We've been asked for a four-wheeled moon exploration rover, in a ground-test version with driven legs and wheels. The buyer is an integrator fitting out one space lab's soil bed, where the lab will practise driving, lying down on the belly and standing up again. They expect to take two a year. Their own people will look after it, so a drive has to come out without dismantling the body.

Each leg needs 5 N m at its shoulder and each wheel 2.5 N m, at 5 degrees a second or better, and all of them must turn without end. The lab wants leg angle and leg torque measured. Standing, the belly must clear 180 mm. The rover has to pass a 620 mm gate and weigh under 12 kg. The lab's cradle fits a 440 x 370 x 230 mm box, fittings aside, and each side wall keeps the flight hold-down pattern of eight 16 mm holes. A 5 mm cord from overhead carries most of the weight. It pulls up to 100 N and can lean 25 degrees any way. The bed supplies 12 V behind its stop button, plus 24 V and 5 V, 120 W in all, and talks RS-422. The dust is fine and dry and gets everywhere. Some runs are cold, so the motors need warming to 40 °C. The room cameras follow eight 19 mm marker balls with M4 threads.

Aim for 45,000 euros each in parts and outside work. We have the usual prototype shop: printing, composites, sheet metal, machining, routing and welding, with suppliers for castings, mouldings, gears, plating and circuit boards.

# The design

**What the soil bed asks of the drives**

The hard part is eight joints that turn for ever in dust. Any wire that crosses a joint needs a slip ring. A wheel motor in the hub would need ten wires through each shoulder: three phases, five for the Hall sensors and two for a heater. So all eight motors stay inside the box, and only shafts go out along the legs.

The torques are modest and the speed is very low. At 5.9°/s a joint turns at about 1 rpm. I take a small frameless motor rated at 0.032 N m. Through a 100:1 strain wave set alone, at 70 % efficiency, it gives 2.2 N m, which is too little for a leg. I add a 5:1 planetary stage and an 11:49 pinion and crown wheel, which also turns the corner. The total is 5 x 49/11 x 100 = 2,227:1. At 5.9°/s the motor then runs at about 2,190 rpm. The torque constant is 8.8 mN m/A, so a leg driver's mean of 1.1 A at stall gives 0.0088 x 1.1 x 2,227 x 0.7 = 15 N m, and a wheel's 0.6 A gives 8 N m. The strain wave sets bear repeated peaks of 19 and 11 N m, so with gears under 88 % efficient the current limits protect them. I rate the drives at 5.4 and 2.5 N m. A wheel's 2.5 N m is 24 N at the 104 mm paddle tip, about a quarter of the rover's weight.

All eight motor units are alike: turned aluminium housings 33 mm across, with a foil heater round each. One design made sixteen times a year keeps set-ups and spares down.

**Two drives through one shoulder**

Both drives of a corner meet at the shoulder. If both motors lay on its axis, the wheel's 5 mm shaft would have to pass through the leg motor, whose own shaft is only 3 mm in its bearings. So the leg motor lies radially and drives the crown wheel. The wheel motor sits behind, on the axis, and its shaft runs through the 5.7 mm bore of the leg's wave shaft. Mitre gears under the leg's cap turn the motion into a 3 mm shaft inside the leg.

The wheel's last reduction could sit in the shoulder or in the hub. In the shoulder, the leg shaft would carry the full 2.5 N m: 16T/πd³ is over 470 MPa, far too much for 303 stainless. In the hub, the shaft carries about 1/445 of the wheel torque plus losses. The hub therefore gets its own crown wheel and a size 11 strain wave set. Its nose reaches into the wheel, so the two 20 mm bore bearings lie about the wheel's middle. With the nose inboard of the wheel, each side would grow by 35 mm and the rover would measure 621 mm, too wide for the gate. Nested, it is 551 mm over the wheel screws.

Each leg turns in two 40 mm bore thin-section bearings, preloaded by a measured shim. The fixed half of its strain wave set is held by a ring with four spokes, 6 x 1.2 mm. At 15 N m and 31.5 mm radius each spoke takes 119 N, or 25 MPa in shear along its middle, and gauges on two of them read the torque. Two endless potentiometers read the angle. Their wipers stand 160° apart, so each covers the other's dead sector.

**Legs and wheels**

The leg is 252 mm long and the shoulders are 332 mm apart. A hub of 29 mm radius then passes the next shoulder's cap, of 30 mm radius, with 21 mm between them, and the wheel's inner rim passes 6.5 mm outside that cap.

The leg tube is grade 2 titanium, 10 mm outside with a 2 mm wall, butt-welded to turned ferrules. At 15 N m the inner weld, 34 mm from the shoulder, sees 13 N m. On a section modulus of 85 mm³ that is 152 MPa, against a yield of 275. Aluminium would soften at the weld. Two cone point screws lock each ferrule in its socket, so a leg comes apart for service.

Each wheel has nine toothed paddles for loose soil. At eight wheels a year a casting pattern doesn't pay, so I turn and mill them from solid 7075. A lobed spline and one M8 screw hold each wheel.

**The box, the cord and the dust**

The cradle fixes the outside. The walls and floor are 2 mm phenolic laminate, routed and screwed to tapped aluminium angle. In 2 mm aluminium they would add about 1.3 kg, which on a cautious sum of 10.7 kg uses up the mass limit. Carbon laminate would be stiffer but costs more, so I stiffen only where the load enters: a bent 1.5 mm aluminium channel behind each shoulder ties side wall to end wall. I estimate 0.15 mm of movement at a wheel under 10 N sideways, still to be tested.

The cord must not pull the body level, so it bears in an eye 71 mm above the belly, near the centre of mass. Slots trim the eye by 4 mm fore and aft. It sits on a 10 mm aluminium bridge laser-cut from plate, with its feet 346 mm apart. At the eye's screws 100 N gives 50 x 159 = 7,950 N mm on 267 mm³, or 30 MPa, against a yield of about 160. At 25° the cord moves 74 mm sideways by the time it reaches the lid. The hatch has a radius of 90 mm, which leaves room for the cord's thickness and the trim, but under 3° for body tilt. If the buyer's 25° isn't measured from the body, which I must ask, the hatch must grow. A gathered cloth sleeve, tied round a foam bung, closes the hatch.

Spring-loaded PTFE lips seal shoulders and hubs. The hub's lip runs on hardened steel. The shoulder's needs a hard-anodised land, which isn't in the model yet. Films cover the hold-down holes.

One aluminium case on four rubber mounts holds a power board with eight drivers and a control board. Motor bundles are made up with their plugs on the bench, then tied along the floor. Sensor bundles run along the walls, away from the motor phases. The three tether cables are clamped on the bridge, beside the cord.

**Building and servicing it**

Motor units, shoulder modules and legs are built and set on the bench. Both crown wheels are shimmed in an open housing. The floor gets its rails, electronics and bridge, then the walls and bonded corner channels. The modules go in from above, and collars, legs and wheels go on from outside. Wiring, lid, sleeve and markers come last. To change a drive, the leg, collar, markers and lid come off, its plugs and cable ties are undone, and the module moves inward and lifts out.

**Check against the brief**

- Leg 5 N m, wheel 2.5 N m: met by calculation, rated 5.4 and 2.5, with peaks of 10.8 and 5.9 even cold, at 50 % efficiency. Speed: met, 5.9°/s, at 0.0088 x 229 = 2 V of back-EMF on the 12 V rail.
- Endless turning: met, as no wire crosses a joint. There are no end stops, and the two legs of a side can hit each other, so the controller must keep them apart.
- Leg angle and torque: both measured; accuracy to be tested. The torque zero is trimmed on the bench.
- Belly clearance: met. With the legs straight down and the paddles sunk to the wheel's 82 mm rim, it is 252 + 82 - 127 - 4 = 203 mm under the screw heads.
- Lying down and standing up: met with the cord. With half the weight on it, a level leg needs 3.3 N m even at 10.7 kg. Without it, level legs need 9.5 x 9.81 / 4 x 0.252 = 5.9 N m, above the rating but below the peak.
- Gate: met, 551 mm. Box size: met, 440 x 370 x 230 mm. Hold-down pattern: all eight holes are in each wall, but the corner channels lie behind six. I must ask whether fixings go through them; if so, each channel needs one hole and must be about 6 mm narrower to clear the others.
- Mass: met on estimate, 9.5 kg, or 10.7 kg on a more cautious sum of the pieces; to be weighed.
- Cord: the straight pull is met by hand calculation. The leaning pull is to be tested.
- Supply: met. The rails are 60 + 24 + 5 = 89 W, and the stop button cuts all eight drives. RS-422: met.
- Dust sealing and warming to 40 °C with 2 W a motor: to be tested.
- Eight markers: met. Drive out with the walls in place: met.
- Two a year: met, with no casting patterns or injection moulds.
- Cost: not costed; quotes must settle it before release. Laminate walls, cut sheet and eight equal motor units serve it.

Some weak spots remain. There are no brakes, only gear friction, which holds light loads. Whether it holds a leg's 3.3 N m after a stop must be measured; if not, the leg motors need brakes. Swinging a leg turns its wheel slightly on the leg, and the controller corrects for that. On hard ground the wheels step about 6 mm from paddle to paddle. Both strain wave sets' fitting sizes must be checked against their maker's drawings before I order.

design.py (build123d, millimetres) builds the pieces and their assembly, and ends with product, the parts list, where each made piece names the folder of its shop programs. Its other words: bodies: what moves as one, the first standing still; joins: how the copies of a body hold; joints: a tree, each at 0 in the pose drawn; couples: gears, screws, belts and cables; rolls: how it runs on the floor; cables: drawn only; order: each copy with the way it comes from, and how far; show: about six seconds of the product at work; along: threaded on before the wire is fixed; wobbles: wheels off centre; digs: goes into the ground; yearly: how many are made in a year; spec: the ratings, loads, sizes and flows of such a product; drives: what moves each axis; harnesses: wires and cables with their ends, holds and runs, cut to length. Part 1 of 3:

FILE: design.py
from functools import cache
from math import acos, atan2, cos, degrees, exp, hypot, pi, radians, sin, sqrt, tan

from build123d import *


# ---------------------------------------------------------------- sizes
# Turned outlines are rows (radius, z), or (radius, z, chamfer).
PLAY = 0.02  # off the radius of a spigot or bonded shaft
K5 = 0.003  # on the radius of a k5 journal; a shoulder, clamp or snap ring carries each thrust
K6 = 0.002  # off the radius of a K6 bearing seat
PILOT = 0.003  # radial play of the fits that centre a strain wave set, each turned to suit its measured mate: three leave 0.009 between its splines
BOND, CLOSE_BOND = 0.015, 0.01  # radial gaps of a ring that slides, or is set in retaining compound
SEAT_683, JOURNAL = 3.5 + BOND, 1.5 - BOND  # for a 683 ball bearing
SHIM = 0.3  # chosen at assembly: in steps of 0.05 for a gear pair's backlash; to preload a bearing pair in steps of 0.01, 0.01 to 0.02 under the measured gap
END_FLOAT = 0.3  # behind a pinned hub
EDGE_BREAK = 0.3  # on cut edges that a hand or cable meets, where a piece is too large to tumble
CLEAR = {2: 2.2, 2.5: 2.7, 3: 3.4, 4: 4.5, 6: 6.6, 8: 8.4}  # clearance holes
SINK_M4 = 9  # countersink for ISO 10642
PITCH = {2: 0.4, 2.5: 0.45, 3: 0.5, 4: 0.7, 6: 1, 8: 1.25}

# Box: origin in the middle of the belly, front toward -x
LENGTH, WIDTH, HEIGHT = 440, 370, 230
PANEL, LID = 2, 1.5
WALL_H = HEIGHT - LID
RAIL, RAIL_T, RAIL_GAUGE = 20, 4, 10  # angle along the top and bottom edges
EDGE = PANEL + RAIL_GAUGE
LONG_RAIL, SHORT_RAIL = LENGTH - 2 * (PANEL + RAIL_T) - 1, WIDTH - 2 * PANEL - 1
SCREW_X = [(k / 5 - 0.5) * (LENGTH - 2 * EDGE) for k in range(6)]
SCREW_Y = [(k / 4 - 0.5) * (WIDTH - 2 * EDGE) for k in range(5)]
SCREW_Z = [EDGE, WALL_H - RAIL_GAUGE]
SIDE_SCREWS = [(x, z) for x in SCREW_X for z in SCREW_Z if (x, z) != (SCREW_X[2], SCREW_Z[1])]
END_SCREWS = [(y, z) for y in SCREW_Y for z in SCREW_Z]
DECK_SCREWS = [(x, y) for x in SCREW_X for y in SCREW_Y if x in SCREW_X[::5] or y in SCREW_Y[::4]]
HOLD_DOWN_D = 16  # the flight hold-downs' holes, taped over
HOLD_DOWNS = [(-184, 198), (-39, 198), (-111, 160), (-112, 71), (34, 56), (109, 99), (178, 55), (109, 183)]
SPARE_HOLES, PATCH_D = [(y, sum(SCREW_Z) / 2) for y in SCREW_Y], 15  # in the front panel, under round patches
FILM, TAPE, CORNER_TAPE = 0.2, 12, (4, 216)
TAPES = [(0, 167, LENGTH, TAPE, 0), (0, 81, LENGTH, TAPE, 0), (0, 3, LENGTH, 6, 0), (-217, WALL_H / 2, WALL_H, 6, 90),
         (-128, 112, 186, TAPE, 90), (116, 123, 210, TAPE, 90), (83, 222, 76, TAPE, 0),
         (-180, 198, 58, 26, 55), (-39, 199, 56, 28, 90), (-111, 160, 58, 28, 90), (-112, 72, 58, 24, 90),
         (34, 58, 42, 26, 85), (106, 106, 42, 24, 110), (172, 48, 66, 24, 48), (109, 188, 36, 30, 90)]  # x, z, length, width, angle

# Lid fittings
HATCH_R, RING_R, RING_T, RING_SCREW_R = 90, (96, 112), 4, 104
SLEEVE_SCREWS, LID_STUD = [11 + 45 * k for k in range(8)], (180, 64)  # angles on the ring; an earthing stud
CLINCH_D = 4.2  # self-clinching nut M3
CLOTH, FOLDS, SLEEVE_TURN = 0.8, 7, -41
HEM_R, HEM_GAP = 100.5, 0.7  # the ring's rebate squeezes the hem
MOUTH = (-25, 15, 108)  # the end of the cuff, which is tied round the bung
BUNG_D, BUNG_T, BUNG_HOLE_R, DRAWCORD = 22, 6, 5.5, 2
SLEEVE = [(0, 0, 0, 94, 94, 0), (5, 8, 0, 74, 72, 1), (11, 16, 0, 57, 54, 3), (23, 18, 0, 57, 50, 5), (38, 15, 0, 55, 45, 6),
          (51, 10, 2, 48, 36, 5), (57, 0, 8, 30, 26, 3), (63, -9, 11, 23, 22, 2), (71, -14, 11, 30, 28, 3), (82, -16, 11, 33, 30, 4),
          (93, -15, 12, 29, 27, 3), (99, -18, 13, 22, 21, 1.5), (100, -23, 14, 15, 14, 0.5),
          *((MOUTH[2] + z, *MOUTH[:2], BUNG_D / 2 + CLOTH, BUNG_D / 2 + CLOTH, 0) for z in (-6, -3, 2))]  # height, centre x and y, half axes, depth of the folds
SPHERE_D, SPHERE_THREAD, SPHERE_SEAT = 19, 10.5, 9  # the seat is a flat, this far from the centre
POST_H, POST_TIP, POST_AF = 16, 25.5, 7
POSTS = [(x, SCREW_Y[0]) for x in SCREW_X[3:]] + [(SCREW_X[5], 0)]
MARKER_POST = [(0, -6), (2, -6, 0.5), (2, -1.5, 0.4), (1.5, -1.5), (1.5, 0), (4.2, 0, 0.8), (4.2, POST_H, 0.8), (1.5, POST_H),
               (1.5, POST_H + 1.5), (2, POST_H + 1.5, 0.4), (2, POST_TIP, 0.5), (0, POST_TIP)]
BLOCK, BLOCK_Z = (15, 24, 26), 226  # the marker bracket's head, and its underside
TAB, BLOCK_SLOT = (4, 22, 18), (4, 6)
BRACKET_FOOT = (18, 4)  # screwed down through the lid
CROSS_Z = BLOCK_Z + BLOCK[2]
CROSS_AT, CROSS_T, CROSS_W = (-205, 0), 5, 14
CROSS_ARMS = [(130, 117), (310, 105), (22, 64), (202, 158)]  # angle, length
CROSS_TIPS = [(CROSS_AT[0] + r * cos(radians(a)), CROSS_AT[1] + r * sin(radians(a))) for a, r in CROSS_ARMS]
CLAMP_X, CLAMP, CLAMP_PITCH = -(LENGTH + BLOCK[0]) / 2, (BLOCK[0], 28, 2), 14
IMU, IMU_Z, IMU_HOLE = (42, 20, 5), 193, 12
HOOD, HOOD_RIM, HOOD_T = (48, 26, 6), (80, 36), 0.5
HOOD_DROP = 3.5  # the rim's middle lies this far under the unit's

# Shoulder: z runs outward from the panel's face, x downward
SHOULDER_X, SHOULDER_Z, SHOULDER_HOLE = 166, 127, 64.2
FLANGE_R, FLANGE_T, FLANGE_SCREW_R = 43, 3.5, 39
REBATE_R, REBATE_Z = 30.5, 10.5  # under the turning cap: a thick panel, bracket and bond line bring the collar up to 0.8 nearer to it
SEAL_COLLAR = [(32, 0, 0.5), (FLANGE_R, 0, 0.3), (FLANGE_R, FLANGE_T, 0.5), (35, FLANGE_T, 0.8), (35, 11, 0.8), (REBATE_R, 11), (REBATE_R, REBATE_Z),
               (27.3, REBATE_Z, 0.3), (27.3, 9.5), (29.7, 9.5), (29.7, 4, 0.8), (32, 4)]
SHOULDER_GLAND = (30, 5.8, 9.5)  # radius and ends; the seal snaps in behind a step, and is squeezed from 3.5 to 3
CORNER_T, CORNER_FLANGE, CORNER_W = 1.5, 15, LENGTH - 2 * (PANEL + SHOULDER_X)  # a channel behind each shoulder ties side and end panel together
CORNER_ENDS = (SHOULDER_Z - WALL_H + RAIL + 0.5, SHOULDER_Z - PANEL - RAIL - 0.5)  # from rail to rail
WALL_BACK = -PANEL - CORNER_T
HOUSING_FACE = WALL_BACK - 1
INSULATING_RING = [(28, HOUSING_FACE, 0.4), (FLANGE_R, HOUSING_FACE), (FLANGE_R, WALL_BACK), (31.95, WALL_BACK), (31.95, 2, 0.5), (28, 2)]
SEAT_6708 = 25 - K6
SHOULDER_HOUSING = [(29, -11.5), (35 - PILOT, -11.5, 0.3), (35 - PILOT, -9), (FLANGE_R, -9, 0.3), (FLANGE_R, HOUSING_FACE, 0.3), (27.95, HOUSING_FACE),
                    (27.95, 4, 0.5), (SEAT_6708, 4, 0.4), (SEAT_6708, -2), (23.5, -2), (23.5, -3), (SEAT_6708, -3), (SEAT_6708, -9.2, 0.3), (29, -9.2)]
CAP_PILOT, OUTPUT_TOP = 6, 13  # the boss that holds the centre shaft's bearing and centres the cap
OUTPUT_FACE, OUTPUT_BACK, OUTPUT_POCKET = 11.5, -9 + SHIM, (CAP_PILOT - BOND, 17.5, 0)  # the pocket's radii and floor
SHOULDER_OUTPUT = [(2.75, -21), (5.5 - PILOT, -21, 0.3), (5.5 - PILOT, OUTPUT_BACK), (20 + K5, OUTPUT_BACK, 0.5), (20 + K5, 4), (21.5, 4), (21.5, 5), (27, 5, 0.3),
                   (27, OUTPUT_FACE, 0.8), (CAP_PILOT - BOND, OUTPUT_FACE), (CAP_PILOT - BOND, OUTPUT_TOP, 0.3), (SEAT_683, OUTPUT_TOP, 0.3),
                   (SEAT_683, OUTPUT_TOP - 3), (2.75, OUTPUT_TOP - 3)]  # its spigot passes through the clamp and centres the flexspline
WIPER_FLOAT = 0.3  # each potentiometer carries its own wiper; the clamp only turns them, and its shoulder stays clear
OUTPUT_CLAMP = [(5.5 + PLAY, -19), (11.5 - PLAY, -19, 0.4), (11.5 - PLAY, -12 + WIPER_FLOAT), (14, -12 + WIPER_FLOAT), (14, -11), (21.4, -11, 0.3), (21.4, -9),
                (5.5 + PLAY, -9, 0.4)]
DOWEL_D, DOWEL_L, DOWEL_DEPTH, CLAMP_DOWEL, CAP_DOWEL = 1.5, 5, 3, (-16, 0), (-23.5, 0)  # they clock the potentiometers to the leg
FLEX_BOLTS, WAVE_BOLTS, SPLINE_BOLTS = (8.5, 9), (8.5, 4), (22, range(30, 360, 60))  # radius, and count or angles: the M3 screws of strain wave set CSD-14
SPLINE_Z = (-30, -25.5)
CUP_ROOM_R, CUP_ROOM_Z = 19, SPLINE_Z[0] - 1  # strain wave set CSD-14 needs 38 across for its flexing cup, and 1 beyond the circular spline's face
RING_BACK, POST_Z, POT_Z = -15, -18.5, -19
POT_T = 3.5
RING_FACE = POT_Z + 2 * POT_T
SPOKE_R, SPOKE_W, SPOKE_T = (28, 35), 6, 1.2  # shear webs: 25 MPa along their middle at 15 N m, or 0.8 mV/V
WINDOW_R, GAUGE, GAUGE_R = SPOKE_R[1] - 0.3, (3.6, 4, 0.3), 31.3
TORQUE_RING = [(25, -27.5, 0.4), (SPOKE_R[0], -27.5, 0.3), (SPOKE_R[0], POST_Z), (FLANGE_R, POST_Z), (FLANGE_R, -9, 0.3), (SPOKE_R[1], -9, 0.3),
               (SPOKE_R[1], RING_FACE), (24, RING_FACE, 0.3), (24, POT_Z), (CUP_ROOM_R, POT_Z), (CUP_ROOM_R, SPLINE_Z[1]), (25, SPLINE_Z[1])]
RING_SCREWS = [22.5 + 90 * k for k in range(4)]
BOARD_POSTS, BOARD_POST_D = [80, 180, 280], 5
NOTCH_AT, NOTCH_W, LUG_R = 135, 7, 26  # keys the potentiometers' tracks by their terminal lugs
WIPER_KEYS, KEY_W, KEY_R = [20, 180], 2.5, 11.1  # the wipers stand far apart, so that each reads through the other's dead sector
RETAINER_BORE, RETAINER_BOLTS, RETAINER_THREAD = 44.6, (26, [75, 195, 315]), 6.4
COVER_R, COVER_BACK, DOME_R, DOME_Z, COVER_FLANGE_Z, CENTRE_BOSS_R = 27.5, -54.5, 19, -38.5, -33, 11
SPOT_FACE = 6.1  # for the two screw heads beside the arm
NECK_R, NECK_L = 7, 6  # a motor unit's neck
GEAR_COVER = [(NECK_R + CLOSE_BOND, COVER_BACK, 0.5), (COVER_R, COVER_BACK), (COVER_R, -28, 0.3), (25, -28, 0.4), (25, SPLINE_Z[0]), (CUP_ROOM_R, SPLINE_Z[0], 0.3),
              (CUP_ROOM_R, CUP_ROOM_Z, 0.3), (17.5, CUP_ROOM_Z, 0.3), (17.5, -36.5), (6, -36.5), (6, -37.5), (NECK_R + CLOSE_BOND, -37.5)]  # seat for two MR148
SIDE_BOSS_W, SIDE_FACE, SIDE_AXIS_Z = 17, 26, -38.5
PINION_ROOM = (9, 12)  # diameter, and its floor from the crown wheel's axis
CROWN_FLANGE_R, GENERATOR_Z = 11.5, (-29.8, SPLINE_Z[1])
WAVE_BORE, WAVE_JOURNAL, WAVE_BEARINGS = 5.7, 4 - PILOT, (-41.5, -45.5)  # h5: it slides in its two MR148
WAVE_THREAD, WAVE_PITCH, WAVE_RELIEF = (-48.2, -45.6), 0.5, (3.65, -44.8)  # M8 x 0.5, and its relief's radius and end
WAVE_SHAFT = [(WAVE_BORE / 2, WAVE_THREAD[0]), (WAVE_JOURNAL, WAVE_THREAD[0], 0.35), (WAVE_JOURNAL, -37.5), (4.7, -37.5), (4.7, -34.3), (5 - BOND, -33.7), (5 - BOND, -31),
              (CROWN_FLANGE_R, -31), (CROWN_FLANGE_R, GENERATOR_Z[0]), (5.5 - PILOT, GENERATOR_Z[0]), (5.5 - PILOT, GENERATOR_Z[1], 0.3), (WAVE_BORE / 2, GENERATOR_Z[1])]
NUT_R, NUT_Z, NUT_SLOT = 6.5, (-48, WAVE_BEARINGS[1]), (2.2, 5.2)  # two slots for a tubular key: width, and radius of their floor
WAVE_NUT = [(4, NUT_Z[0]), (NUT_R, NUT_Z[0], 0.3), (NUT_R, NUT_Z[1] - 0.4), (4.8, NUT_Z[1] - 0.4), (4.8, NUT_Z[1]), (4, NUT_Z[1])]  # it clamps the inner rings alone
TORQUE_BOARD_R, TORQUE_BOARD_GAP, LOBE_R, LOBE_SPAN = (35, 47), 48, 50, 38  # the gap and the lobes' span are degrees
BOARD_T = 1.6

# Motor unit: z runs toward the output from the neck's shoulder
MOTOR_R, TIE_R, TIE_ANGLES, HALL_SCREW_R = 16.5, 14.4, [60, 180, 300], 10
GEAR_HOUSING = [(12, -13, 0.3), (MOTOR_R, -13, 0.3), (MOTOR_R, -3, 0.5), (8.5, -3), (8.5, 0, 0.2), (NECK_R - PLAY, 0), (NECK_R - PLAY, NECK_L, 0.3), (5.6, NECK_L),
                (5.6, 5.5), (2.9, 5.5), (2.9, 4.5), (SEAT_683, 4.5), (SEAT_683, -4.5, 0.3), (10, -4.5), (10, -7), (12, -7)]
MOTOR_HOUSING = [(12.5, -31, 0.3), (MOTOR_R, -31, 0.3), (MOTOR_R, -13, 0.3), (12 - PLAY, -13), (12 - PLAY, -11, 0.3), (10, -11), (10, -12.5), (2.9, -12.5),
                 (2.9, -13.5), (SEAT_683, -13.5), (SEAT_683, -16.5, 0.3), (11.5, -16.5), (11.5, -17.5), (12.5, -17.5)]
MOTOR_TAIL, HALL_R = -40, 12.5
POLE_PAIRS = 7
HALL_SWING = 360 / POLE_PAIRS + 2  # the Hall board's slots span a whole electrical turn, wherever stator, rotor and magnet were bonded
HALL_SEAT_R, HALL_RIM = HALL_R + 0.05, (13.6, MOTOR_TAIL - 1.3)  # a rim centres the Hall board as it is turned: its play is worth 5 electrical degrees
TIE_NOTCH, TIE_SEAT = (4.4, 11.2), -34  # for the tie screws' heads: width, and radius of the floor
MOTOR_CAP = [(8, MOTOR_TAIL), (HALL_SEAT_R, MOTOR_TAIL), (HALL_SEAT_R, HALL_RIM[1], 0.3), (*HALL_RIM, 0.2), (HALL_RIM[0], TIE_SEAT), (MOTOR_R, TIE_SEAT, 0.2),
             (MOTOR_R, -31, 0.3), (12.5 - PLAY, -31), (12.5 - PLAY, -29.5, 0.3),
             (SEAT_683, -29.5, 0.3), (SEAT_683, -32.7), (2.9, -32.7), (2.9, -33.7), (8, -33.7)]  # its seat is 0.2 deeper than the bearing reaches
SUN_Z, SUN_FLAT = (-11, -7.2), 0.7  # the flat that drives the sun gear, from the axis
ROTOR_SHAFT = [(0, -37.5), (1.5 + K5, -37.5, 0.3), (1.5 + K5, -29.5), (2.1, -29.5), (2.1, -26.5), (5.8 - PLAY, -26.5, 0.3), (5.8 - PLAY, -19.5), (6.5, -19.5), (6.5, -18.5),
               (2.1, -18.5), (2.1, -16.5), (1.5 + K5, -16.5), (1.5 + K5, SUN_Z[0], 0.2), (1 - BOND, SUN_Z[0]), (1 - BOND, SUN_Z[1], 0.2), (0, SUN_Z[1])]
LEAD_Z, LEAD_HOLE, WINDING_R = -26, 4.5, 11.3
HEATER_Z, HEATER_GAP = (-29, -15), 25  # the gap is degrees to each side of the leads

# Right-angle stages: 11 teeth on 49; with 5:1 and 100:1 that is 2227:1
MODULE, PINION_TEETH, CROWN_TEETH, PRESSURE_ANGLE, BACKLASH = 0.6, 11, 49, 25, 0.04
PLANETARY_RATIO, WAVE_RATIO = 5, 100
PINION_R = MODULE * PINION_TEETH / 2
ADDENDUM, CROWN_ROOT = 0.5, -0.7  # of the crown wheel
PINION_HUB, PINION_L, PIN_AT, PIN_D = 3.8, 7, 2.6, 1
PINION = [(1.5, 0, 0.2), (2.5, 0, 0.4), (2.5, PINION_HUB), (PINION_R + MODULE, PINION_HUB), (PINION_R + MODULE, PINION_L, 0.3), (1.5, PINION_L)]
CROWN_FACE, CROWN_WEB = (15.4, 17), (-3.9, -1.2)  # the flanks twist from 30 to 38 degrees across the face, and bear under 780 MPa at a leg's peak torque
CROWN_WHEEL = [(5, CROWN_WEB[0], 0.3), (CROWN_FLANGE_R, CROWN_WEB[0]), (12.2, -3.2), (CROWN_FACE[1], -3.2, 0.3), (CROWN_FACE[1], ADDENDUM),
               (CROWN_FACE[0], ADDENDUM), (CROWN_FACE[0], CROWN_WEB[1]), (5, CROWN_WEB[1])]
GEAR_SEAT = 4.5 + END_FLOAT  # the back of a pinion or coupling, in front of the motor unit's output bearing
MITRE_TEETH, MITRE_MODULE, MITRE_BACK, MITRE_HUB_R = 16, 0.5, 9.7, 3.5
MITRE_SEAT = MITRE_BACK + SHIM  # from the cones' apex to the bearing right behind each gear
MITRE_SCREW, SHAFT_FLAT, SHAFT_FLAT_L = 2.2, 1.2, 3.6  # its set screw from the back, on a flat so far from the axis

# Leg: x runs from the shoulder to the wheel
LEG, LEG_Z, TUBE_D, LEG_SHAFT_D = 252, 23, 10, 2 * JOURNAL
TUBE_WALL = 2  # 153 MPa at the shoulder's peak torque
COUPLING_Z = COVER_BACK + GEAR_SEAT
CENTRE_SHAFT = [(0, COUPLING_Z + 11), (1.5, COUPLING_Z + 10.1), (1.5, COUPLING_Z, 0.2), (2.5, COUPLING_Z, 0.4), (2.5, OUTPUT_TOP - 3.5), (2, OUTPUT_TOP - 3),
                (JOURNAL, OUTPUT_TOP - 3), (JOURNAL, LEG_Z - 3.3, 0.3), (0, LEG_Z - 3.3)]
FORK = (1.2, 3.8)  # open slot for the wheel motor's cross pin: the motor plugs in, and doesn't place the mitre gear
CAP_R, CAP_RIM, BOSS_R, CAP_FLAT, CAP_SEAT, CAP_SCREW_R = 30, 13, 7.5, 14.5, 13.5, 24
CAP_SCREWS = [s * a for a in (30, 67.5, 112.5, 157.5) for s in (1, -1)]
CAP_SPIGOT, CAP_COUNTERBORE = (OUTPUT_POCKET[1] - 0.15, OUTPUT_FACE - 2), 4.5  # the spigot's radius and face
FLAT_X, FLAT_ANGLE, FLAT_CORNER, CAP_BLEND = 12, 65, 2.5, 3
MITRE_ROOM = 9.5
SOCKET_D, SOCKET_L, FERRULE_AF, FERRULE_L, TUBE_STOP = 12, 16, 13, 26.5, 24  # 26 MPa at a socket's ends under the peak torque, metal on metal
SHANK_R, SOCKET_DEPTH = SOCKET_D / 2 - 0.008, SOCKET_L + 0.2  # g6 in H7; the ferrule stops on its hexagon
FERRULE_BORE, BACKING_R = 4.2, TUBE_D / 2 - TUBE_WALL - 0.1  # the tube butts on a neck of its own size; a spigot centres it and backs the weld's root
FERRULE = [(SEAT_683, 0, 0.3), (SHANK_R, 0, 0.4), (SHANK_R, SOCKET_L), (7.4, SOCKET_L, 0.3), (7.4, 19.5), (5.5, 20.6), (TUBE_D / 2, 22), (TUBE_D / 2, TUBE_STOP),
           (BACKING_R, TUBE_STOP), (BACKING_R, FERRULE_L, 0.3), (FERRULE_BORE / 2, FERRULE_L), (FERRULE_BORE / 2, 4), (2.75, 4), (2.75, 3), (SEAT_683, 3)]
LOCKS, LOCK_SEAT, LOCK_L = (4.5, 12.5), 3, 6  # two cone point screws M4 clock and lock each ferrule: from its nose, their seats across, their length
LOCK_TOP = (SOCKET_D - LOCK_SEAT) / 2 + 0.5 + LOCK_L  # from the leg's axis
HUB_FERRULE = SIDE_FACE - GEAR_SEAT + END_FLOAT
TUBE_L = LEG - MITRE_SEAT - HUB_FERRULE - 2 * TUBE_STOP
LEG_SHAFT = (3.3, LEG - HUB_FERRULE + END_FLOAT + PINION_L)
LEG_SHAFT_PIN = LEG - HUB_FERRULE + END_FLOAT + PIN_AT

# Hub: z as at the shoulder, x toward the shoulder
HUB_BACK, HUB_R, HUB_FLANGE, HUB_SCREW_R, SOCKET_START = 18.5, 29, (31, 35), 26.5, 10
HUB_CONE = (21, 25)
NOSE_SPIGOT, SPIGOT_RELIEF = 33, 0.3  # the spigot's end stays clear of the housing's ledge, so the nose seats on its flange alone
HUB_BORES = [(22, NOSE_SPIGOT - SPIGOT_RELIEF), (20.5, 23.5)]  # radius, floor
HUB_SEAT_R, HUB_REBATE, HUB_BEARING_Z = 7 + CLOSE_BOND, (8.15, 20), 19  # for an F605, whose flange takes the gears' thrust
HUB_HOUSING = [(HUB_REBATE[0], HUB_BACK, 0.3), (HUB_CONE[0], HUB_BACK), (HUB_CONE[1], HUB_FLANGE[0]), (HUB_R, HUB_FLANGE[0]), (HUB_R, HUB_FLANGE[1]),
               (HUB_BORES[0][0], HUB_FLANGE[1], 0.3), HUB_BORES[0], (HUB_BORES[1][0], HUB_BORES[0][1]), HUB_BORES[1], (HUB_SEAT_R, HUB_BORES[1][1]),
               (HUB_SEAT_R, HUB_REBATE[1]), HUB_REBATE]
HUB_SCREWS = [22.5 + 45 * k for k in range(8)]
# Strain wave set CSF-11-100-2A: 25.8 long, and 14.5 from the circular spline's seat to the flexspline's
HUB_SPLINE_Z, HUB_SPLINE_BOLTS, HUB_FLEX_BOLTS = (37, 42), (17.5, 8), (6, 6)  # radius and count of its M2.5 and M3 screws
HUB_SPLINE_BOSS, HUB_FLEX_SEAT, FLEX_BOSS_T = (15.5, 44), HUB_SPLINE_Z[1] + 14.5, 2  # the boss's radius and end
GENERATOR_SEAT = HUB_FLEX_SEAT - 25.8
GENERATOR_HUB, GRUB_Z, GRUB_ANGLES = (5.5, GENERATOR_SEAT + 16), GENERATOR_SEAT + 3, [0, 90]  # its wave generator's hub, with two set screws
SEAT_6704, HUB_GLAND = 13.5 - K6, (15, 67.8, 71.5)
AXLE_BEARINGS, AXLE_SHOULDER, PILOT_BEARING = (58.5, 63.5), 67.5, 60.5  # the two 6704 lie about the wheel's middle
HUB_NOSE = [(20.2, NOSE_SPIGOT, 0.3), (22 - PILOT, NOSE_SPIGOT, 0.3), (22 - PILOT, HUB_FLANGE[1]), (HUB_R, HUB_FLANGE[1], 0.2), (HUB_R, 37.5, 0.3), (22.5, 37.5, 0.8), (22.5, 49),
            (17.5, 54), (17.5, 72, 0.5), (14.7, 72, 0.3), (14.7, HUB_GLAND[1]), (SEAT_6704, HUB_GLAND[1], 0.4), (SEAT_6704, AXLE_BEARINGS[1]), (12.4, AXLE_BEARINGS[1]),
            (12.4, AXLE_BEARINGS[0] + 4), (SEAT_6704, AXLE_BEARINGS[0] + 4), (SEAT_6704, HUB_FLEX_SEAT + 1, 0.4), (15, HUB_FLEX_SEAT + 1), (15, HUB_SPLINE_BOSS[1] + 0.5),
            (15.6, HUB_SPLINE_BOSS[1] + 0.5), (15.6, HUB_SPLINE_Z[1]), (20, HUB_SPLINE_Z[1]), (20, HUB_SPLINE_Z[0]), (20.2, HUB_SPLINE_Z[0] - 0.6)]
HUB_CROWN_FLANGE = (24.5, LEG_Z + PINION_R - CROWN_WEB[1] - SHIM)  # within the crown wheel's teeth, which leaves its back to the wave generator
HUB_SHAFT = [(0, 19.3), (2.5 - PILOT, 19.3, 0.2), (2.5 - PILOT, 24), (3.5, 24), (3.5, HUB_CROWN_FLANGE[0]), (CROWN_FLANGE_R, HUB_CROWN_FLANGE[0], 0.3),
             (CROWN_FLANGE_R, HUB_CROWN_FLANGE[1]), (5 - BOND, HUB_CROWN_FLANGE[1]), (5 - BOND, GENERATOR_SEAT, 0.3), (2.5 - PILOT, GENERATOR_SEAT),
             (2.5 - PILOT, HUB_FLEX_SEAT - 6), (1.9, HUB_FLEX_SEAT - 5), (1.9, PILOT_BEARING - 0.5), (JOURNAL, PILOT_BEARING - 0.5),
             (JOURNAL, PILOT_BEARING + 3.5, 0.3), (0, PILOT_BEARING + 3.5)]
AXLE_CLAMP = [(2.2, HUB_FLEX_SEAT - FLEX_BOSS_T), (3 - PILOT, HUB_FLEX_SEAT - FLEX_BOSS_T, 0.2), (3 - PILOT, HUB_FLEX_SEAT), (11, HUB_FLEX_SEAT, 0.3), (11, AXLE_BEARINGS[0]),
              (SEAT_683 - PILOT, AXLE_BEARINGS[0]), (SEAT_683 - PILOT, PILOT_BEARING - SHIM, 0.2), (2.2, PILOT_BEARING - SHIM, 0.3)]
AXLE_BACK, AXLE_END, LOBE_ROOT, AXLE_LAND = AXLE_BEARINGS[0] + SHIM, 78, 72.7, (12, 68)  # the seal's land, hardened and ground: radius and start
AXLE = [(SEAT_683, AXLE_BACK, 0.2), (10 + K5, AXLE_BACK, 0.4), (10 + K5, AXLE_SHOULDER), (11, AXLE_SHOULDER), (11, AXLE_LAND[1]), (*AXLE_LAND, 0.5), (AXLE_LAND[0], AXLE_END),
        (2.75, AXLE_END), (2.75, PILOT_BEARING + 3), (SEAT_683, PILOT_BEARING + 3)]
LOBES, LOBE_TIP_R, FLUTE_R, FLUTE_AT = 9, 11.5, 2, 11.8
AXLE_THREAD, AXLE_DRILLED, FLEX_THREAD = 11, 13.5, 6.5

# Wheel: z from the inboard rim
WHEEL_Z, WHEEL_W, WHEEL_R = 37, 53, 104
PADDLES, WEB, PADDLE_BLEND = 9, 1.2, 4
PADDLE_TEETH, PADDLE_SHOULDER = [(-20, 98), (-10.5, 102), (0, WHEEL_R), (10.5, 102), (20, 98)], 89  # from the middle, radius
SCALLOP_R, SHOULDER_R = 10, 10
RIM_R, WAIST, FLARE_R = (82, 75.5), (66, 24.6), (24, 41.5)  # inboard, outboard
GROOVE_IN, GROOVE_OUT, CHANNEL_BLEND = (66.2, 80.5, 8), (62.5, 74, 48), 2  # radii and floor of the rims' channels
SPIRALS, SPOKE, LATTICE_R, LATTICE_ROWS, WINDOW_CORNER = 18, 1.5, 61, 7, 1.1
DISH, DISH_T, DISH_BLEND = ((17, 45), (62.5, 51.5)), 4, 5
WHEEL_BOSS_R, WHEEL_BOSS_Z, HEX_AF, HEX_Z = 17, 36, 22, (46, 51.5)
WHEEL_SEAT, WHEEL_COUNTERBORE = 44, 17

# Electronics box and lifting bridge
CASE, CASE_WALL, CASE_CORNER, COVER_T = (126, 186, 34), 2, 9, 1.5
CASE_SCREWS = [(i * (CASE[0] / 2 - 4), j * (CASE[1] / 2 - 4)) for i in (-1, 1) for j in (-1, 1)]
STACK = [(x, y) for x in (-38, 38) for y in (-85, 85)]
MOUNTS, MOUNT_H, MOUNT_BOSS_Z = [(x, y) for x in (-42, 42) for y in (-63, 63)], 10, 5
CASE_BOSS_D, POWER_Z, STANDOFF = 7, 8, 14
CONTROL_Z = POWER_Z + BOARD_T + STANDOFF
CONTROL_BOARD = (90, 180)
SIDE_SOCKETS, SIDE_WINDOW, SIDE_WINDOW_Z = [18 * k for k in range(-4, 5)], (15.5, 13), 15
PEG_X, PEG_D = 56.7, 1.7  # the side sockets' locating pegs
TOP_SOCKETS = [(30, y) for y in (-66, -46, -10, 10, 46, 66)] + [(-22, -50)]
TOP_WINDOWS = [(20 if number == 4 else 16, 14) for number in range(1, 8)]  # J4, the data socket, is a single row
STACKER_AT, STACKER = (-38, 0), (4, 60)
PILLAR_AF, PILLAR_H, STAND_H, PILLAR_THREAD, STAND_STUD = 8, 45, 60, 12, 8  # standoffs M4 under the bridge and under the tether's clamp
BRIDGE_FEET, BRIDGE_Z, BRIDGE_T = [(x, y) for x in SCREW_X[2:4] for y in SCREW_Y[::4]], PANEL + RAIL_T + PILLAR_H, 10
BRIDGE_W, BRIDGE_MIDDLE, BRIDGE_BLEND = (20, 12), 25, 8  # width at the eye and at the ends; half the length of its parallel part
EYE_X, EYE_Z = 0, 71
EYE_SEAT, EYE_HOLE, EYE_BAR, EYE_ROUND = BRIDGE_Z + BRIDGE_T, 7, 5, 2
EYE_LUG, EYE_HOLE_Z = (EYE_HOLE + 2 * EYE_BAR, EYE_Z - EYE_SEAT + EYE_BAR), EYE_Z - EYE_SEAT - EYE_HOLE / 2
EYE_PAD, EYE_SCREWS, EYE_TRIM = (18, 9, 4), [(0, -14), (0, 14)], 4  # it is slid so far fore or aft, until the rover hangs level
GRIP_X, GRIP_W, GRIP_H, BELL, SQUEEZE = (-4, 10, 18), 46, 16, 1, 0.6  # the tether's clamp: back, parting and front; its bores are so much under the cables
GRIP_Y, GRIP_FEET, GRIP_SCREWS = 64, [(0, -12), (0, 12)], (-18.5, 18.5)  # beside the cord, which may lean 28 degrees every way
CORD_D, CORD_SPLICE, CORD_TOP = 5, (421, 461), 494

# Sockets and their nets from pin 1
SOCKET_MOTORS = ["FL_WHEEL", "FL_LEG", "RL_LEG", "RL_WHEEL", "RR_WHEEL", "RR_LEG", "FR_LEG", "FR_WHEEL"]  # along y
TORQUE_SOCKETS, SHOULDER_LEADS = [298, 146, 129, 104, 256], ["POT_A", "POT_B", "BRIDGE_P", "BRIDGE_N"]  # angles on the shoulder
HALL_PINS = ["+3V3", "GND", "H1", "H2", "H3"]
SENSOR_PINS = ["+3V3", "GND", "POT_A", "POT_B", "TORQUE", "TEMP"]
IMU_PINS = ["+3V3", "GND", "IMU_SCK", "IMU_SDI", "IMU_SDO", "IMU_CS"]
SUPPLY_PINS = ["+12V_IN", "+24V_HEAT_IN", "GND", "GND"]
LOGIC_PINS = ["+5V", "GND", "STOP", "GND"]
DATA_PINS = ["TX_P", "TX_N", "GND", "RX_P", "RX_N", "GND"]

# Cable ways
LANES = {"FWHEEL": [(45, 106, 180), (-40, 106, 180), (-120, 100, 195)], "FLEG": [(45, 128, 180), (-40, 128, 180), (-105, 128, 180)],
         "RLEG": [(108, 40, 15), (144, 78, 80)], "RWHEEL": [(108, 16, 0), (160, 45, 70)]}  # tie mounts on the floor: x, y, heading
BUNDLE_Z, BRAID, COLOURS = PANEL + 6.7, {"cover": "braid"}, ["red", "black", "white", "grey", "violet", "brown"]
FREE_LENGTHS = {"FLEG": [150, 87, 67, 50, 40, 60, 60], "FWHEEL": [90, 87, 83, 100, 65, 45, 45], "RLEG": [47, 60, 45, 50, 60, 65], "RWHEEL": [46, 66, 95, 65, 45, 45],
                "FL": [145, 130, 115, 100], "RL": [65, 125, 60, 100], "FR": [145, 130, 100], "RR": [65, 125, 60, 115, 100],
                "POT_A": [36], "POT_B": [33], "BRIDGE_P": [32], "BRIDGE_N": [32], "IMU": [70, 80, 145, 145],
                "data": [108, 245, 330], "supply": [215, 252, 330], "logic": [113, 238, 330]}
TETHER_CABLES = {"data": (6, 0, 270), "supply": (7, 10, 90), "logic": (5, -10, 180)}  # diameter, y in the clamp, angle in the bung
GRIP_BORES = [(round(d - SQUEEZE, 1), y) for d, y, _ in TETHER_CABLES.values()]
TETHER_LEAN = (-0.5, 0, 1)  # the foam gives as the cables lean forward
TETHERS = {"data": (6, [(-48, 353), (-83, 366), (-129, 376), (-174, 385), (-219, 402), (-253, 425), (-272, 453), (-280, 490)]),
           "supply": (20, [(-42, 347), (-70, 354), (-105, 358), (-151, 367), (-196, 383), (-235, 408), (-262, 437), (-273, 490)]),
           "logic": (13, [(-45, 342), (-75, 349), (-110, 353), (-155, 362), (-200, 379), (-240, 405), (-268, 437), (-281, 490)])}  # y, and points x, z

CORNERS = {"front left": (-1, -1, -39.4, 9), "rear left": (1, -1, 53.6, 27), "front right": (-1, 1, 24.2, 31), "rear right": (1, 1, -40.3, 15)}
BELLY, ROLL, NOSE_UP = 167.1, 4.5, 4.07


# ---------------------------------------------------------------- helpers
def polar(r, angle):
    return r * cos(radians(angle)), r * sin(radians(angle))


def circle_of(r, angles):
    """Places on a circle: at the given angles, or so many evenly spaced."""
    return [polar(r, a) for a in ([360 * k / angles for k in range(angles)] if isinstance(angles, int) else angles)]


def corners(rows):
    """A turned outline with its chamfers worked in."""
    points = []
    for before, (r, z, *size), after in zip(rows[-1:] + rows, rows, rows[1:] + rows):
        for other in (before, after) if size else ():
            share = size[0] / hypot(other[0] - r, other[1] - z)
            points.append((r + share * (other[0] - r), z + share * (other[1] - z)))
        if not size:
            points.append((r, z))
    return points


def half_section(rows):
    return Face(Wire.make_polygon([(r, 0, z) for r, z in corners(rows)]))


def ring_rows(inner, outer, z0, z1, *edge):
    return [(inner, z0, *edge), (outer, z0, *edge), (outer, z1, *edge), (inner, z1, *edge)]


def rounds(places, d, z):
    """Circles of diameter d at height z."""
    with BuildSketch(Plane.XY.offset(z)) as sketch:
        with Locations(*places):
            Circle(d / 2)
    return sketch.sketch


def disc(centre, way, d):
    return Face(Wire.make_circle(d / 2, Plane(centre, z_dir=way)))


def hexagon(across, z):
    with BuildSketch(Plane.XY.offset(z)) as sketch:
        RegularPolygon(across / 2, 6, major_radius=False)
    return sketch.sketch


def notches(width, floor, angles):
    """Round-ended slots that run outward from the radius floor."""
    with BuildSketch() as sketch:
        for angle in angles:
            with PolarLocations(floor + 1.5 * width, 1, angle):
                SlotOverall(3 * width, width)
    return sketch.sketch


def turned(rows):
    with BuildPart() as piece:
        revolve(half_section(rows), Axis.Z)
    return piece.part


X, Y, Z = Vector(1, 0, 0), Vector(0, 1, 0), Vector(0, 0, 1)
MIDDLE = [(0, 0)]
CUT = Mode.SUBTRACT
ON_BASE = (Align.CENTER, Align.CENTER, Align.MIN)
ON_EDGE = (Align.CENTER, Align.MIN)
ON_FLAT = (Align.CENTER, Align.MIN, Align.CENTER)
SPLINE_SCREWS, FLEX_SCREWS, WAVE_SCREWS, HUB_SPLINE_SCREWS, HUB_FLEX_SCREWS = (
    circle_of(*bolts) for bolts in (SPLINE_BOLTS, FLEX_BOLTS, WAVE_BOLTS, HUB_SPLINE_BOLTS, HUB_FLEX_BOLTS))
BRIDGE_THREADS = [(EYE_X + x, at + y) for at, places in ((0, EYE_SCREWS), (GRIP_Y, GRIP_FEET)) for x, y in places]


# ---------------------------------------------------------------- box
def make_side_panel():
    with BuildPart() as panel:
        with BuildSketch():
            Rectangle(LENGTH, WALL_H, align=ON_EDGE)
            with Locations(*SIDE_SCREWS):
                Circle(CLEAR[4] / 2, mode=CUT)
            with Locations(*HOLD_DOWNS):
                Circle(HOLD_DOWN_D / 2, mode=CUT)
            with Locations((-SHOULDER_X, SHOULDER_Z), (SHOULDER_X, SHOULDER_Z)):
                Circle(SHOULDER_HOLE / 2, mode=CUT)
                with PolarLocations(FLANGE_SCREW_R, 8):
                    Circle(CLEAR[2.5] / 2, mode=CUT)
        extrude(amount=PANEL)
    return panel.part


def make_rear_panel():
    with BuildPart() as panel:
        with BuildSketch():
            Rectangle(WIDTH - 2 * PANEL, WALL_H, align=ON_EDGE)
            with Locations(*END_SCREWS):
                Circle(CLEAR[4] / 2, mode=CUT)
        extrude(amount=PANEL)
    return panel.part


def make_front_panel():
    with BuildPart() as panel:
        add(make_rear_panel())
        extrude(rounds([(0, IMU_Z)], IMU_HOLE, 0), PANEL, mode=CUT)  # for the sensor's lead
        extrude(rounds(SPARE_HOLES, CLEAR[4], 0), PANEL, mode=CUT)
    return panel.part


def make_floor_panel():
    with BuildPart() as panel:
        Box(LENGTH - 2 * PANEL, WIDTH - 2 * PANEL, PANEL, align=ON_BASE)
        extrude(rounds(DECK_SCREWS, CLEAR[4], 0), PANEL, mode=CUT)
        extrude(rounds(MOUNTS, CLEAR[3], 0), PANEL, mode=CUT)
    return panel.part


def make_lid():
    with BuildPart() as lid:
        with BuildSketch():
            RectangleRounded(LENGTH, WIDTH, 1)
            Circle(HATCH_R, mode=CUT)  # lets the body tilt round the cord
        extrude(amount=LID)
        chamfer(lid.edges().filter_by(Plane.XY), EDGE_BREAK)
        extrude(rounds([*DECK_SCREWS, LID_STUD], CLEAR[4], 0), LID, mode=CUT)
        extrude(rounds(circle_of(RING_SCREW_R, SLEEVE_SCREWS), CLINCH_D, 0), LID, mode=CUT)
    return lid.part


def rail(length, upright_holes, flat_holes):
    """An angle along x with its heel on the axis, tapped M4."""
    with BuildPart() as angle:
        with BuildSketch(Plane.YZ):
            Polygon((0, 0), (RAIL, 0), (RAIL, RAIL_T), (RAIL_T, RAIL_T), (RAIL_T, RAIL), (0, RAIL), align=None)
        extrude(amount=length / 2, both=True)
        extrude([disc((x, 0, RAIL_GAUGE), Y, 4) for x in upright_holes], RAIL_T, mode=CUT)
        extrude(rounds([(x, RAIL_GAUGE) for x in flat_holes], 4, 0), RAIL_T, mode=CUT)
    return angle.part


def make_long_rail():
    return rail(LONG_RAIL, SCREW_X, SCREW_X)


def make_short_rail():
    with BuildPart() as angle:
        add(rail(SHORT_RAIL, SCREW_Y, SCREW_Y[1:-1]))
        with Locations((-SHORT_RAIL / 2, RAIL_T + 0.2, 0), (SHORT_RAIL / 2, RAIL_T + 0.2, 0)):
            Box(2 * RAIL + 4, RAIL, RAIL_T, align=(Align.CENTER, Align.MIN, Align.MIN), mode=CUT)  # room for the long rails
    return angle.part


def make_corner_bracket():
    """In the shoulder's frame. The shoulder's screws clamp its web to the side panel; one flange is bonded to the end panel, the other is a rib.

    Under 10 N sideways at a wheel, the wall so stiffened lets that wheel move 0.15."""
    with BuildPart() as bracket:
        with BuildSketch(Plane.YZ.offset(CORNER_ENDS[0])) as section:
            with Locations((0, -PANEL - CORNER_FLANGE)):
                Rectangle(CORNER_W, CORNER_FLANGE, align=ON_EDGE)
                Rectangle(CORNER_W - 2 * CORNER_T, CORNER_FLANGE - CORNER_T, align=ON_EDGE, mode=CUT)
            fillet(section.vertices().group_by(Axis.Y)[1], CORNER_T)
            fillet(section.vertices().group_by(Axis.Y)[-1], 2 * CORNER_T)
        extrude(amount=CORNER_ENDS[1] - CORNER_ENDS[0])
        extrude(rounds(MIDDLE, SHOULDER_HOLE, 0), WALL_BACK, mode=CUT)
        extrude(rounds(circle_of(FLANGE_SCREW_R, 8), CLEAR[2.5], 0), WALL_BACK, mode=CUT)
    return bracket.part


def make_hole_patch():
    return turned(ring_rows(0, PATCH_D / 2, 0, FILM))


def make_corner_tape():
    return make_block(*CORNER_TAPE, FILM)


def make_sealing_film():
    with BuildPart() as film:
        with BuildSketch():
            for x, z, length, width, angle in TAPES:
                with Locations((x, z)):
                    Rectangle(length, width, rotation=angle)
            with Locations((-SHOULDER_X, SHOULDER_Z), (SHOULDER_X, SHOULDER_Z)):
                Circle(FLANGE_R + 0.5, mode=CUT)
            with Locations(*SIDE_SCREWS):
                Circle(4.5, mode=CUT)
        extrude(amount=FILM)
    return film.part


def make_sleeve_ring():
    with BuildPart() as ring:
        revolve(half_section(ring_rows(*RING_R, 0, RING_T)), Axis.Z)
        extrude(rounds(MIDDLE, 2 * HEM_R, 0), HEM_GAP, mode=CUT)
        extrude(rounds(circle_of(RING_SCREW_R, SLEEVE_SCREWS), CLEAR[3], 0), RING_T, mode=CUT)
    return ring.part


@cache
def sleeve_row(row):
    """Place, half axes and depth of the folds, blended between the rows of SLEEVE."""
    weights = [exp(-2.5 * (k - row) ** 2) for k in range(len(SLEEVE))]
    z, x, y, a, b, fold = (sum(w * v for w, v in zip(weights, column)) / sum(weights) for column in zip(*SLEEVE))
    return Plane(Pos(x, y, z) * Rot(0, 0, SLEEVE_TURN)), a, b, fold


def cloth(row, t):
    """A point of the sleeve's outer face, at the angle t round it."""
    plane, a, b, fold = sleeve_row(row)
    wave = fold * (sin(FOLDS * t + 0.7 * row) + 0.5 * sin(3 * t - 0.5 * row))
    return plane.from_local_coords(((a + wave) * cos(t), (b + wave) * sin(t)))


def gathered(inset):
    """The gathered sleeve as a solid, so far inside its outer face."""
    wires, count = [], 6 * FOLDS
    for row in (k / 3 for k in range(3 * len(SLEEVE) - 2)):
        points = []
        for t in (2 * pi * k / count for k in range(count)):
            across = cloth(row, t + 0.01) - cloth(row, t - 0.01)
            normal, level = (cloth(row + 0.2, t) - cloth(row - 0.2, t)).cross(across).normalized(), Z.cross(across).normalized()
            x, y, z = cloth(row, t) + inset * (normal if row else level / normal.dot(level))
            points.append((x, y, z if row else 0))
        wires.append(Wire([Edge.make_spline(points, periodic=True, parameters=list(range(count + 1)))]))
    return Solid.make_loft(wires)


def make_dust_sleeve():
    with BuildPart() as sleeve:
        add(gathered(0))
        Cylinder(HEM_R - 0.5, CLOTH, align=ON_BASE)
        add(gathered(CLOTH), mode=CUT)
        split(bisect_by=Plane.XY.offset(MOUTH[2]), keep=Keep.BOTTOM)
    return sleeve.part


def make_sleeve_bung():
    """Foam that fills the sleeve's mouth round the cord and the three cables."""
    with BuildPart() as bung:
        Cylinder(BUNG_D / 2, BUNG_T, align=ON_BASE)
        for d, _, angle in (*TETHER_CABLES.values(), (CORD_D, 0, 0)):
            extrude(rounds([polar(BUNG_HOLE_R, angle)], d, 0), BUNG_T, mode=CUT)
    return bung.part

def make_marker_post():
    with BuildPart() as post:
        revolve(half_section(MARKER_POST), Axis.Z)
        extrude(hexagon(POST_AF, 0), POST_TIP, both=True, mode=Mode.INTERSECT)
    return post.part


def make_marker_bracket():
    """Its back lies on the front panel at x = 0; heights are the box's."""
    with BuildPart() as bracket:
        with Locations((0, 0, BLOCK_Z)):
            Box(*BLOCK, align=(Align.MAX, Align.CENTER, Align.MIN))
            Box(*TAB, align=(Align.MAX, Align.CENTER, Align.MAX))
        with Locations((0, 0, HEIGHT)):
            Box(BRACKET_FOOT[0], BLOCK[1], BRACKET_FOOT[1], align=(Align.MIN, Align.CENTER, Align.MIN))
        extrude(rounds([(EDGE, 0)], CLEAR[4], HEIGHT), BRACKET_FOOT[1], mode=CUT)
        with Locations(Plane((-TAB[0], 0, SCREW_Z[1]), z_dir=-X)):
            Cone(CLEAR[4] / 2, SINK_M4 / 2, (SINK_M4 - CLEAR[4]) / 2, align=(Align.CENTER, Align.CENTER, Align.MAX), mode=CUT)
            Hole(CLEAR[4] / 2)
        with Locations((-BLOCK[0], 0, BLOCK_Z)):
            Box(*BLOCK_SLOT, BLOCK[2], align=(Align.MIN, Align.CENTER, Align.MIN), mode=CUT)
        extrude(rounds([(-BLOCK[0] / 2, s * CLAMP_PITCH / 2) for s in (-1, 1)], 3, CROSS_Z), -7, mode=CUT)
    return bracket.part


def make_marker_cross():
    with BuildPart() as cross:
        with BuildSketch():
            for (angle, length), tip in zip(CROSS_ARMS, CROSS_TIPS):
                with Locations((Vector(CROSS_AT) + Vector(tip)) / 2):
                    RectangleRounded(length + CROSS_W, CROSS_W, 2, rotation=angle)
            with Locations((CLAMP_X + CLAMP[0] / 2, 0)):
                RectangleRounded(2 * CLAMP[0], CLAMP[1], 2)
        extrude(amount=CROSS_T)
        extrude(rounds(CROSS_TIPS, 4, 0), CROSS_T, mode=CUT)
        extrude(rounds([(CLAMP_X, s * CLAMP_PITCH / 2) for s in (-1, 1)], CLEAR[3], 0), CROSS_T, mode=CUT)
    return cross.part


def make_cross_clamp():
    with BuildPart() as clamp:
        with BuildSketch():
            RectangleRounded(*CLAMP[:2], 2)
            with GridLocations(0, CLAMP_PITCH, 1, 2):
                Circle(CLEAR[3] / 2, mode=CUT)
        extrude(amount=CLAMP[2])
    return clamp.part


def hood_form(grow):
    """The blister over the inertial sensor, so far outside its inner face."""
    with BuildPart() as form:
        with BuildSketch():
            RectangleRounded(HOOD[0] + 2 * grow, HOOD[1] + 2 * grow, 3 + grow)
        extrude(amount=HOOD[2] + grow, taper=5)
        fillet(form.edges().group_by(Axis.Z)[-1], 1 + grow)
    return form.part


def make_sensor_hood():
    with BuildPart() as hood:
        with Locations((0, -HOOD_DROP)):
            Box(*HOOD_RIM, HOOD_T, align=ON_BASE)
        add(hood_form(HOOD_T))
        add(hood_form(0), mode=CUT)
    return hood.part


# ---------------------------------------------------------------- motor unit
def make_gear_housing():
    with BuildPart() as housing:
        revolve(half_section(GEAR_HOUSING), Axis.Z)
        extrude(rounds(circle_of(TIE_R, TIE_ANGLES), 2, GEAR_HOUSING[0][1]), 5.5, mode=CUT)
    return housing.part


def make_motor_housing():
    with BuildPart() as housing:
        revolve(half_section(MOTOR_HOUSING), Axis.Z)
        extrude(rounds(circle_of(TIE_R, TIE_ANGLES), CLEAR[2], 0), MOTOR_TAIL, mode=CUT)
        extrude(disc((0, 0, LEAD_Z), X, LEAD_HOLE), MOTOR_R, mode=CUT)
    return housing.part


def make_motor_cap():
    with BuildPart() as cap:
        revolve(half_section(MOTOR_CAP), Axis.Z)
        extrude(Pos(0, 0, TIE_SEAT) * notches(*TIE_NOTCH, TIE_ANGLES), HALL_RIM[1] - TIE_SEAT, dir=Z, mode=CUT)
        extrude(rounds(circle_of(TIE_R, TIE_ANGLES), CLEAR[2], 0), MOTOR_TAIL, mode=CUT)
        extrude(rounds(circle_of(HALL_SCREW_R, [90, 270]), 2, MOTOR_TAIL), 5.5, mode=CUT)
    return cap.part


def make_rotor_shaft():
    with BuildPart() as shaft:
        revolve(half_section(ROTOR_SHAFT), Axis.Z)
        with Locations((SUN_FLAT, 0, SUN_Z[0])):
            Box(1, 2, SUN_Z[1] - SUN_Z[0], align=(Align.MIN, Align.CENTER, Align.MIN), mode=CUT)
    return shaft.part


def make_hall_board():
    with BuildPart() as board:
        Cylinder(HALL_R, BOARD_T, align=ON_BASE)
        with BuildSketch():
            for angle in (90, 270):
                SlotArc(Edge.make_circle(HALL_SCREW_R, start_angle=angle - HALL_SWING / 2, end_angle=angle + HALL_SWING / 2), CLEAR[2])
        extrude(amount=BOARD_T, dir=Z, mode=CUT)
    return board.part


def make_pinion():
    alpha = radians(PRESSURE_ANGLE)
    base, root, tip = PINION_R * cos(alpha), PINION_R - 1.25 * MODULE, PINION_R + 1.1 * MODULE

    def flank(r, side):
        roll = acos(min(base / r, 1))
        half_gap = (pi * MODULE / 2 + BACKLASH) / (2 * PINION_R) - (tan(alpha) - alpha) + (tan(roll) - roll)
        return polar(r, side * degrees(half_gap))

    with BuildSketch() as gap:
        with BuildLine():
            for side in (-1, 1):
                Spline(*[flank(base + (tip - base) * k / 4, side) for k in range(5)])
            Polyline(flank(base, -1), flank(root, -1), flank(root, 1), flank(base, 1))
            Polyline(flank(tip, -1), (tip + 1, 0), flank(tip, 1))
        make_face()
    with BuildPart() as pinion:
        revolve(half_section(PINION), Axis.Z)
        with BuildSketch(Plane.XY.offset(PINION_HUB)):
            with PolarLocations(0, PINION_TEETH, 180 / PINION_TEETH):
                add(gap.sketch)
        extrude(amount=PINION_L - PINION_HUB, mode=CUT)
        extrude(disc((0, 0, PIN_AT), Y, PIN_D), PINION_R, both=True, mode=CUT)
    return pinion.part


def crown_gap(r, z):
    """Half the width of a face gear's tooth gap. At each radius it is the rack that rolls on the pinion at that radius' speed."""
    alpha, rolling = radians(PRESSURE_ANGLE), r * PINION_TEETH / CROWN_TEETH
    lean = acos(PINION_R * cos(alpha) / rolling)
    return rolling * (pi / 2 / PINION_TEETH + tan(alpha) - alpha - tan(lean) + lean) + (z + rolling - PINION_R) * tan(lean)


def make_crown_wheel():
    """Its pitch plane is z = 0."""
    outline = [(-1, CROWN_ROOT), (1, CROWN_ROOT), (1, ADDENDUM + 0.02), (-1, ADDENDUM + 0.02)]
    with BuildPart() as gap:
        loft([Face(Wire.make_polygon([(*polar(r, side * degrees(crown_gap(r, z) / r)), z) for side, z in outline]))
              for r in (CROWN_FACE[0] - 0.05, sum(CROWN_FACE) / 2, CROWN_FACE[1] + 0.1)])
    with BuildPart() as crown:
        revolve(half_section(CROWN_WHEEL), Axis.Z)
        with PolarLocations(0, CROWN_TEETH):
            add(gap.part, mode=CUT)
        extrude(rounds(WAVE_SCREWS, CLEAR[3], 0), CROWN_WEB[0], mode=CUT)
    return crown.part


def shim(bore, outside, screws=(), d=3):
    with BuildPart() as sheet:
        with BuildSketch():
            Circle(outside / 2)
            Circle(bore / 2, mode=CUT)
            for screw in screws:
                with Locations(screw):
                    Circle(CLEAR[d] / 2, mode=CUT)
        extrude(amount=SHIM)
    return sheet.part


def make_crown_shim():
    return shim(10.6, 2 * CROWN_FLANGE_R, WAVE_SCREWS)


def make_output_shim():
    return shim(11.6, 39, [*FLEX_SCREWS, CLAMP_DOWEL])


def make_mitre_shim():
    return shim(3.1, 4.8)


def make_track_retainer():
    return shim(RETAINER_BORE, 2 * SPOKE_R[0], circle_of(*RETAINER_BOLTS), 2)


def make_axle_shim():
    with BuildPart() as sheet:
        add(shim(9.4, 19.8, HUB_FLEX_SCREWS))
        with PolarLocations(*HUB_FLEX_BOLTS):
            Box(HUB_FLEX_BOLTS[0], CLEAR[3], SHIM, align=(Align.MAX, Align.CENTER, Align.MIN), mode=CUT)  # the holes open into the bore
    return sheet.part


# ---------------------------------------------------------------- shoulder
def make_seal_collar():
    with BuildPart() as collar:
        revolve(half_section(SEAL_COLLAR), Axis.Z)
        revolve(half_section(ring_rows(0, *SHOULDER_GLAND)), Axis.Z, mode=CUT)
        with Locations((0, 0, FLANGE_T)), PolarLocations(FLANGE_SCREW_R, 8):
            CounterSinkHole(CLEAR[2.5] / 2, 2.8, counter_sink_angle=90)  # ISO 10642 M2.5
    return collar.part


def make_insulating_ring():
    with BuildPart() as ring:
        revolve(half_section(INSULATING_RING), Axis.Z)
        with PolarLocations(FLANGE_SCREW_R, 8):
            Hole(CLEAR[2.5] / 2)
    return ring.part


def make_shoulder_housing():
    with BuildPart() as housing:
        revolve(half_section(SHOULDER_HOUSING), Axis.Z)
        with Locations(*circle_of(FLANGE_SCREW_R, 8), *circle_of(FLANGE_SCREW_R, RING_SCREWS)):
            Hole(2.5 / 2)
    return housing.part


def make_shoulder_output():
    with BuildPart() as output:
        revolve(half_section(SHOULDER_OUTPUT), Axis.Z)
        revolve(half_section(ring_rows(*OUTPUT_POCKET, OUTPUT_FACE)), Axis.Z, mode=CUT)
        with PolarLocations(*FLEX_BOLTS):
            Hole(3 / 2)
        with Locations(*circle_of(CAP_SCREW_R, CAP_SCREWS)):
            Hole(2 / 2)
        with Locations(CAP_DOWEL):
            Hole(DOWEL_D / 2 + 0.05)
        extrude(rounds([CLAMP_DOWEL], DOWEL_D, OUTPUT_BACK), DOWEL_DEPTH, mode=CUT)
    return output.part


def keyway(angle, play=0.0):
    """A round-bottomed groove along the clamp's hub, or the wiper's key in it."""
    with BuildSketch() as groove:
        with PolarLocations(KEY_R + 0.5, 1, angle):
            SlotCenterToCenter(1, KEY_W - 2 * play)
    return groove.sketch


def make_output_clamp():
    with BuildPart() as clamp:
        revolve(half_section(OUTPUT_CLAMP), Axis.Z)
        with PolarLocations(*FLEX_BOLTS):
            Hole(CLEAR[3] / 2)
        with Locations(CLAMP_DOWEL):
            Hole(DOWEL_D / 2 + 0.05)
        for angle in WIPER_KEYS:
            extrude(Pos(0, 0, POT_Z) * keyway(angle), 2 * POT_T, dir=Z, mode=CUT)
    return clamp.part


def spoke_windows():
    with BuildSketch() as windows:
        Circle(WINDOW_R)
        Circle(SPOKE_R[0], mode=CUT)
        for angle in (0, 90):
            Rectangle(2 * FLANGE_R, SPOKE_W, rotation=angle, mode=CUT)
        fillet(windows.vertices(), 1.6)
    return windows.sketch


def make_torque_ring():
    with BuildPart() as ring:
        revolve(half_section(TORQUE_RING), Axis.Z)
        revolve(half_section(ring_rows(SPOKE_R[0], FLANGE_R, POST_Z, RING_BACK)), Axis.Z, mode=CUT)
        extrude(rounds(circle_of(FLANGE_SCREW_R, BOARD_POSTS), BOARD_POST_D, POST_Z), RING_BACK - POST_Z)
        extrude(spoke_windows(), RING_BACK, dir=Z, mode=CUT)
        revolve(half_section(ring_rows(SPOKE_R[0], WINDOW_R, RING_BACK + SPOKE_T, RING_FACE)), Axis.Z, mode=CUT)
        extrude(rounds(circle_of(*RETAINER_BOLTS), 2, RING_FACE), -RETAINER_THREAD, mode=CUT)
        with Locations((0, 0, POT_Z)), PolarLocations(26, 1, NOTCH_AT):
            Box(8, NOTCH_W, 10, align=ON_BASE, mode=CUT)
        with Locations(*circle_of(FLANGE_SCREW_R, RING_SCREWS)):
            Hole(CLEAR[2.5] / 2)
        extrude(rounds(SPLINE_SCREWS, 3, SPLINE_Z[1]), POT_Z - SPLINE_Z[1], mode=CUT)
        extrude(rounds(circle_of(FLANGE_SCREW_R, BOARD_POSTS), 2, POST_Z), 5.5, mode=CUT)
    return ring.part


def cover_bosses(radius):
    """The gear cover seen from behind: a round boss, and the arm that takes the leg motor."""
    with BuildSketch() as plan:
        Circle(radius)
        Rectangle(COVER_R + 1, SIDE_BOSS_W, align=(Align.MIN, Align.CENTER))
        if radius == CENTRE_BOSS_R:
            fillet(plan.vertices().filter_by_position(Axis.X, 1, radius), 4.5)
    return plan.sketch
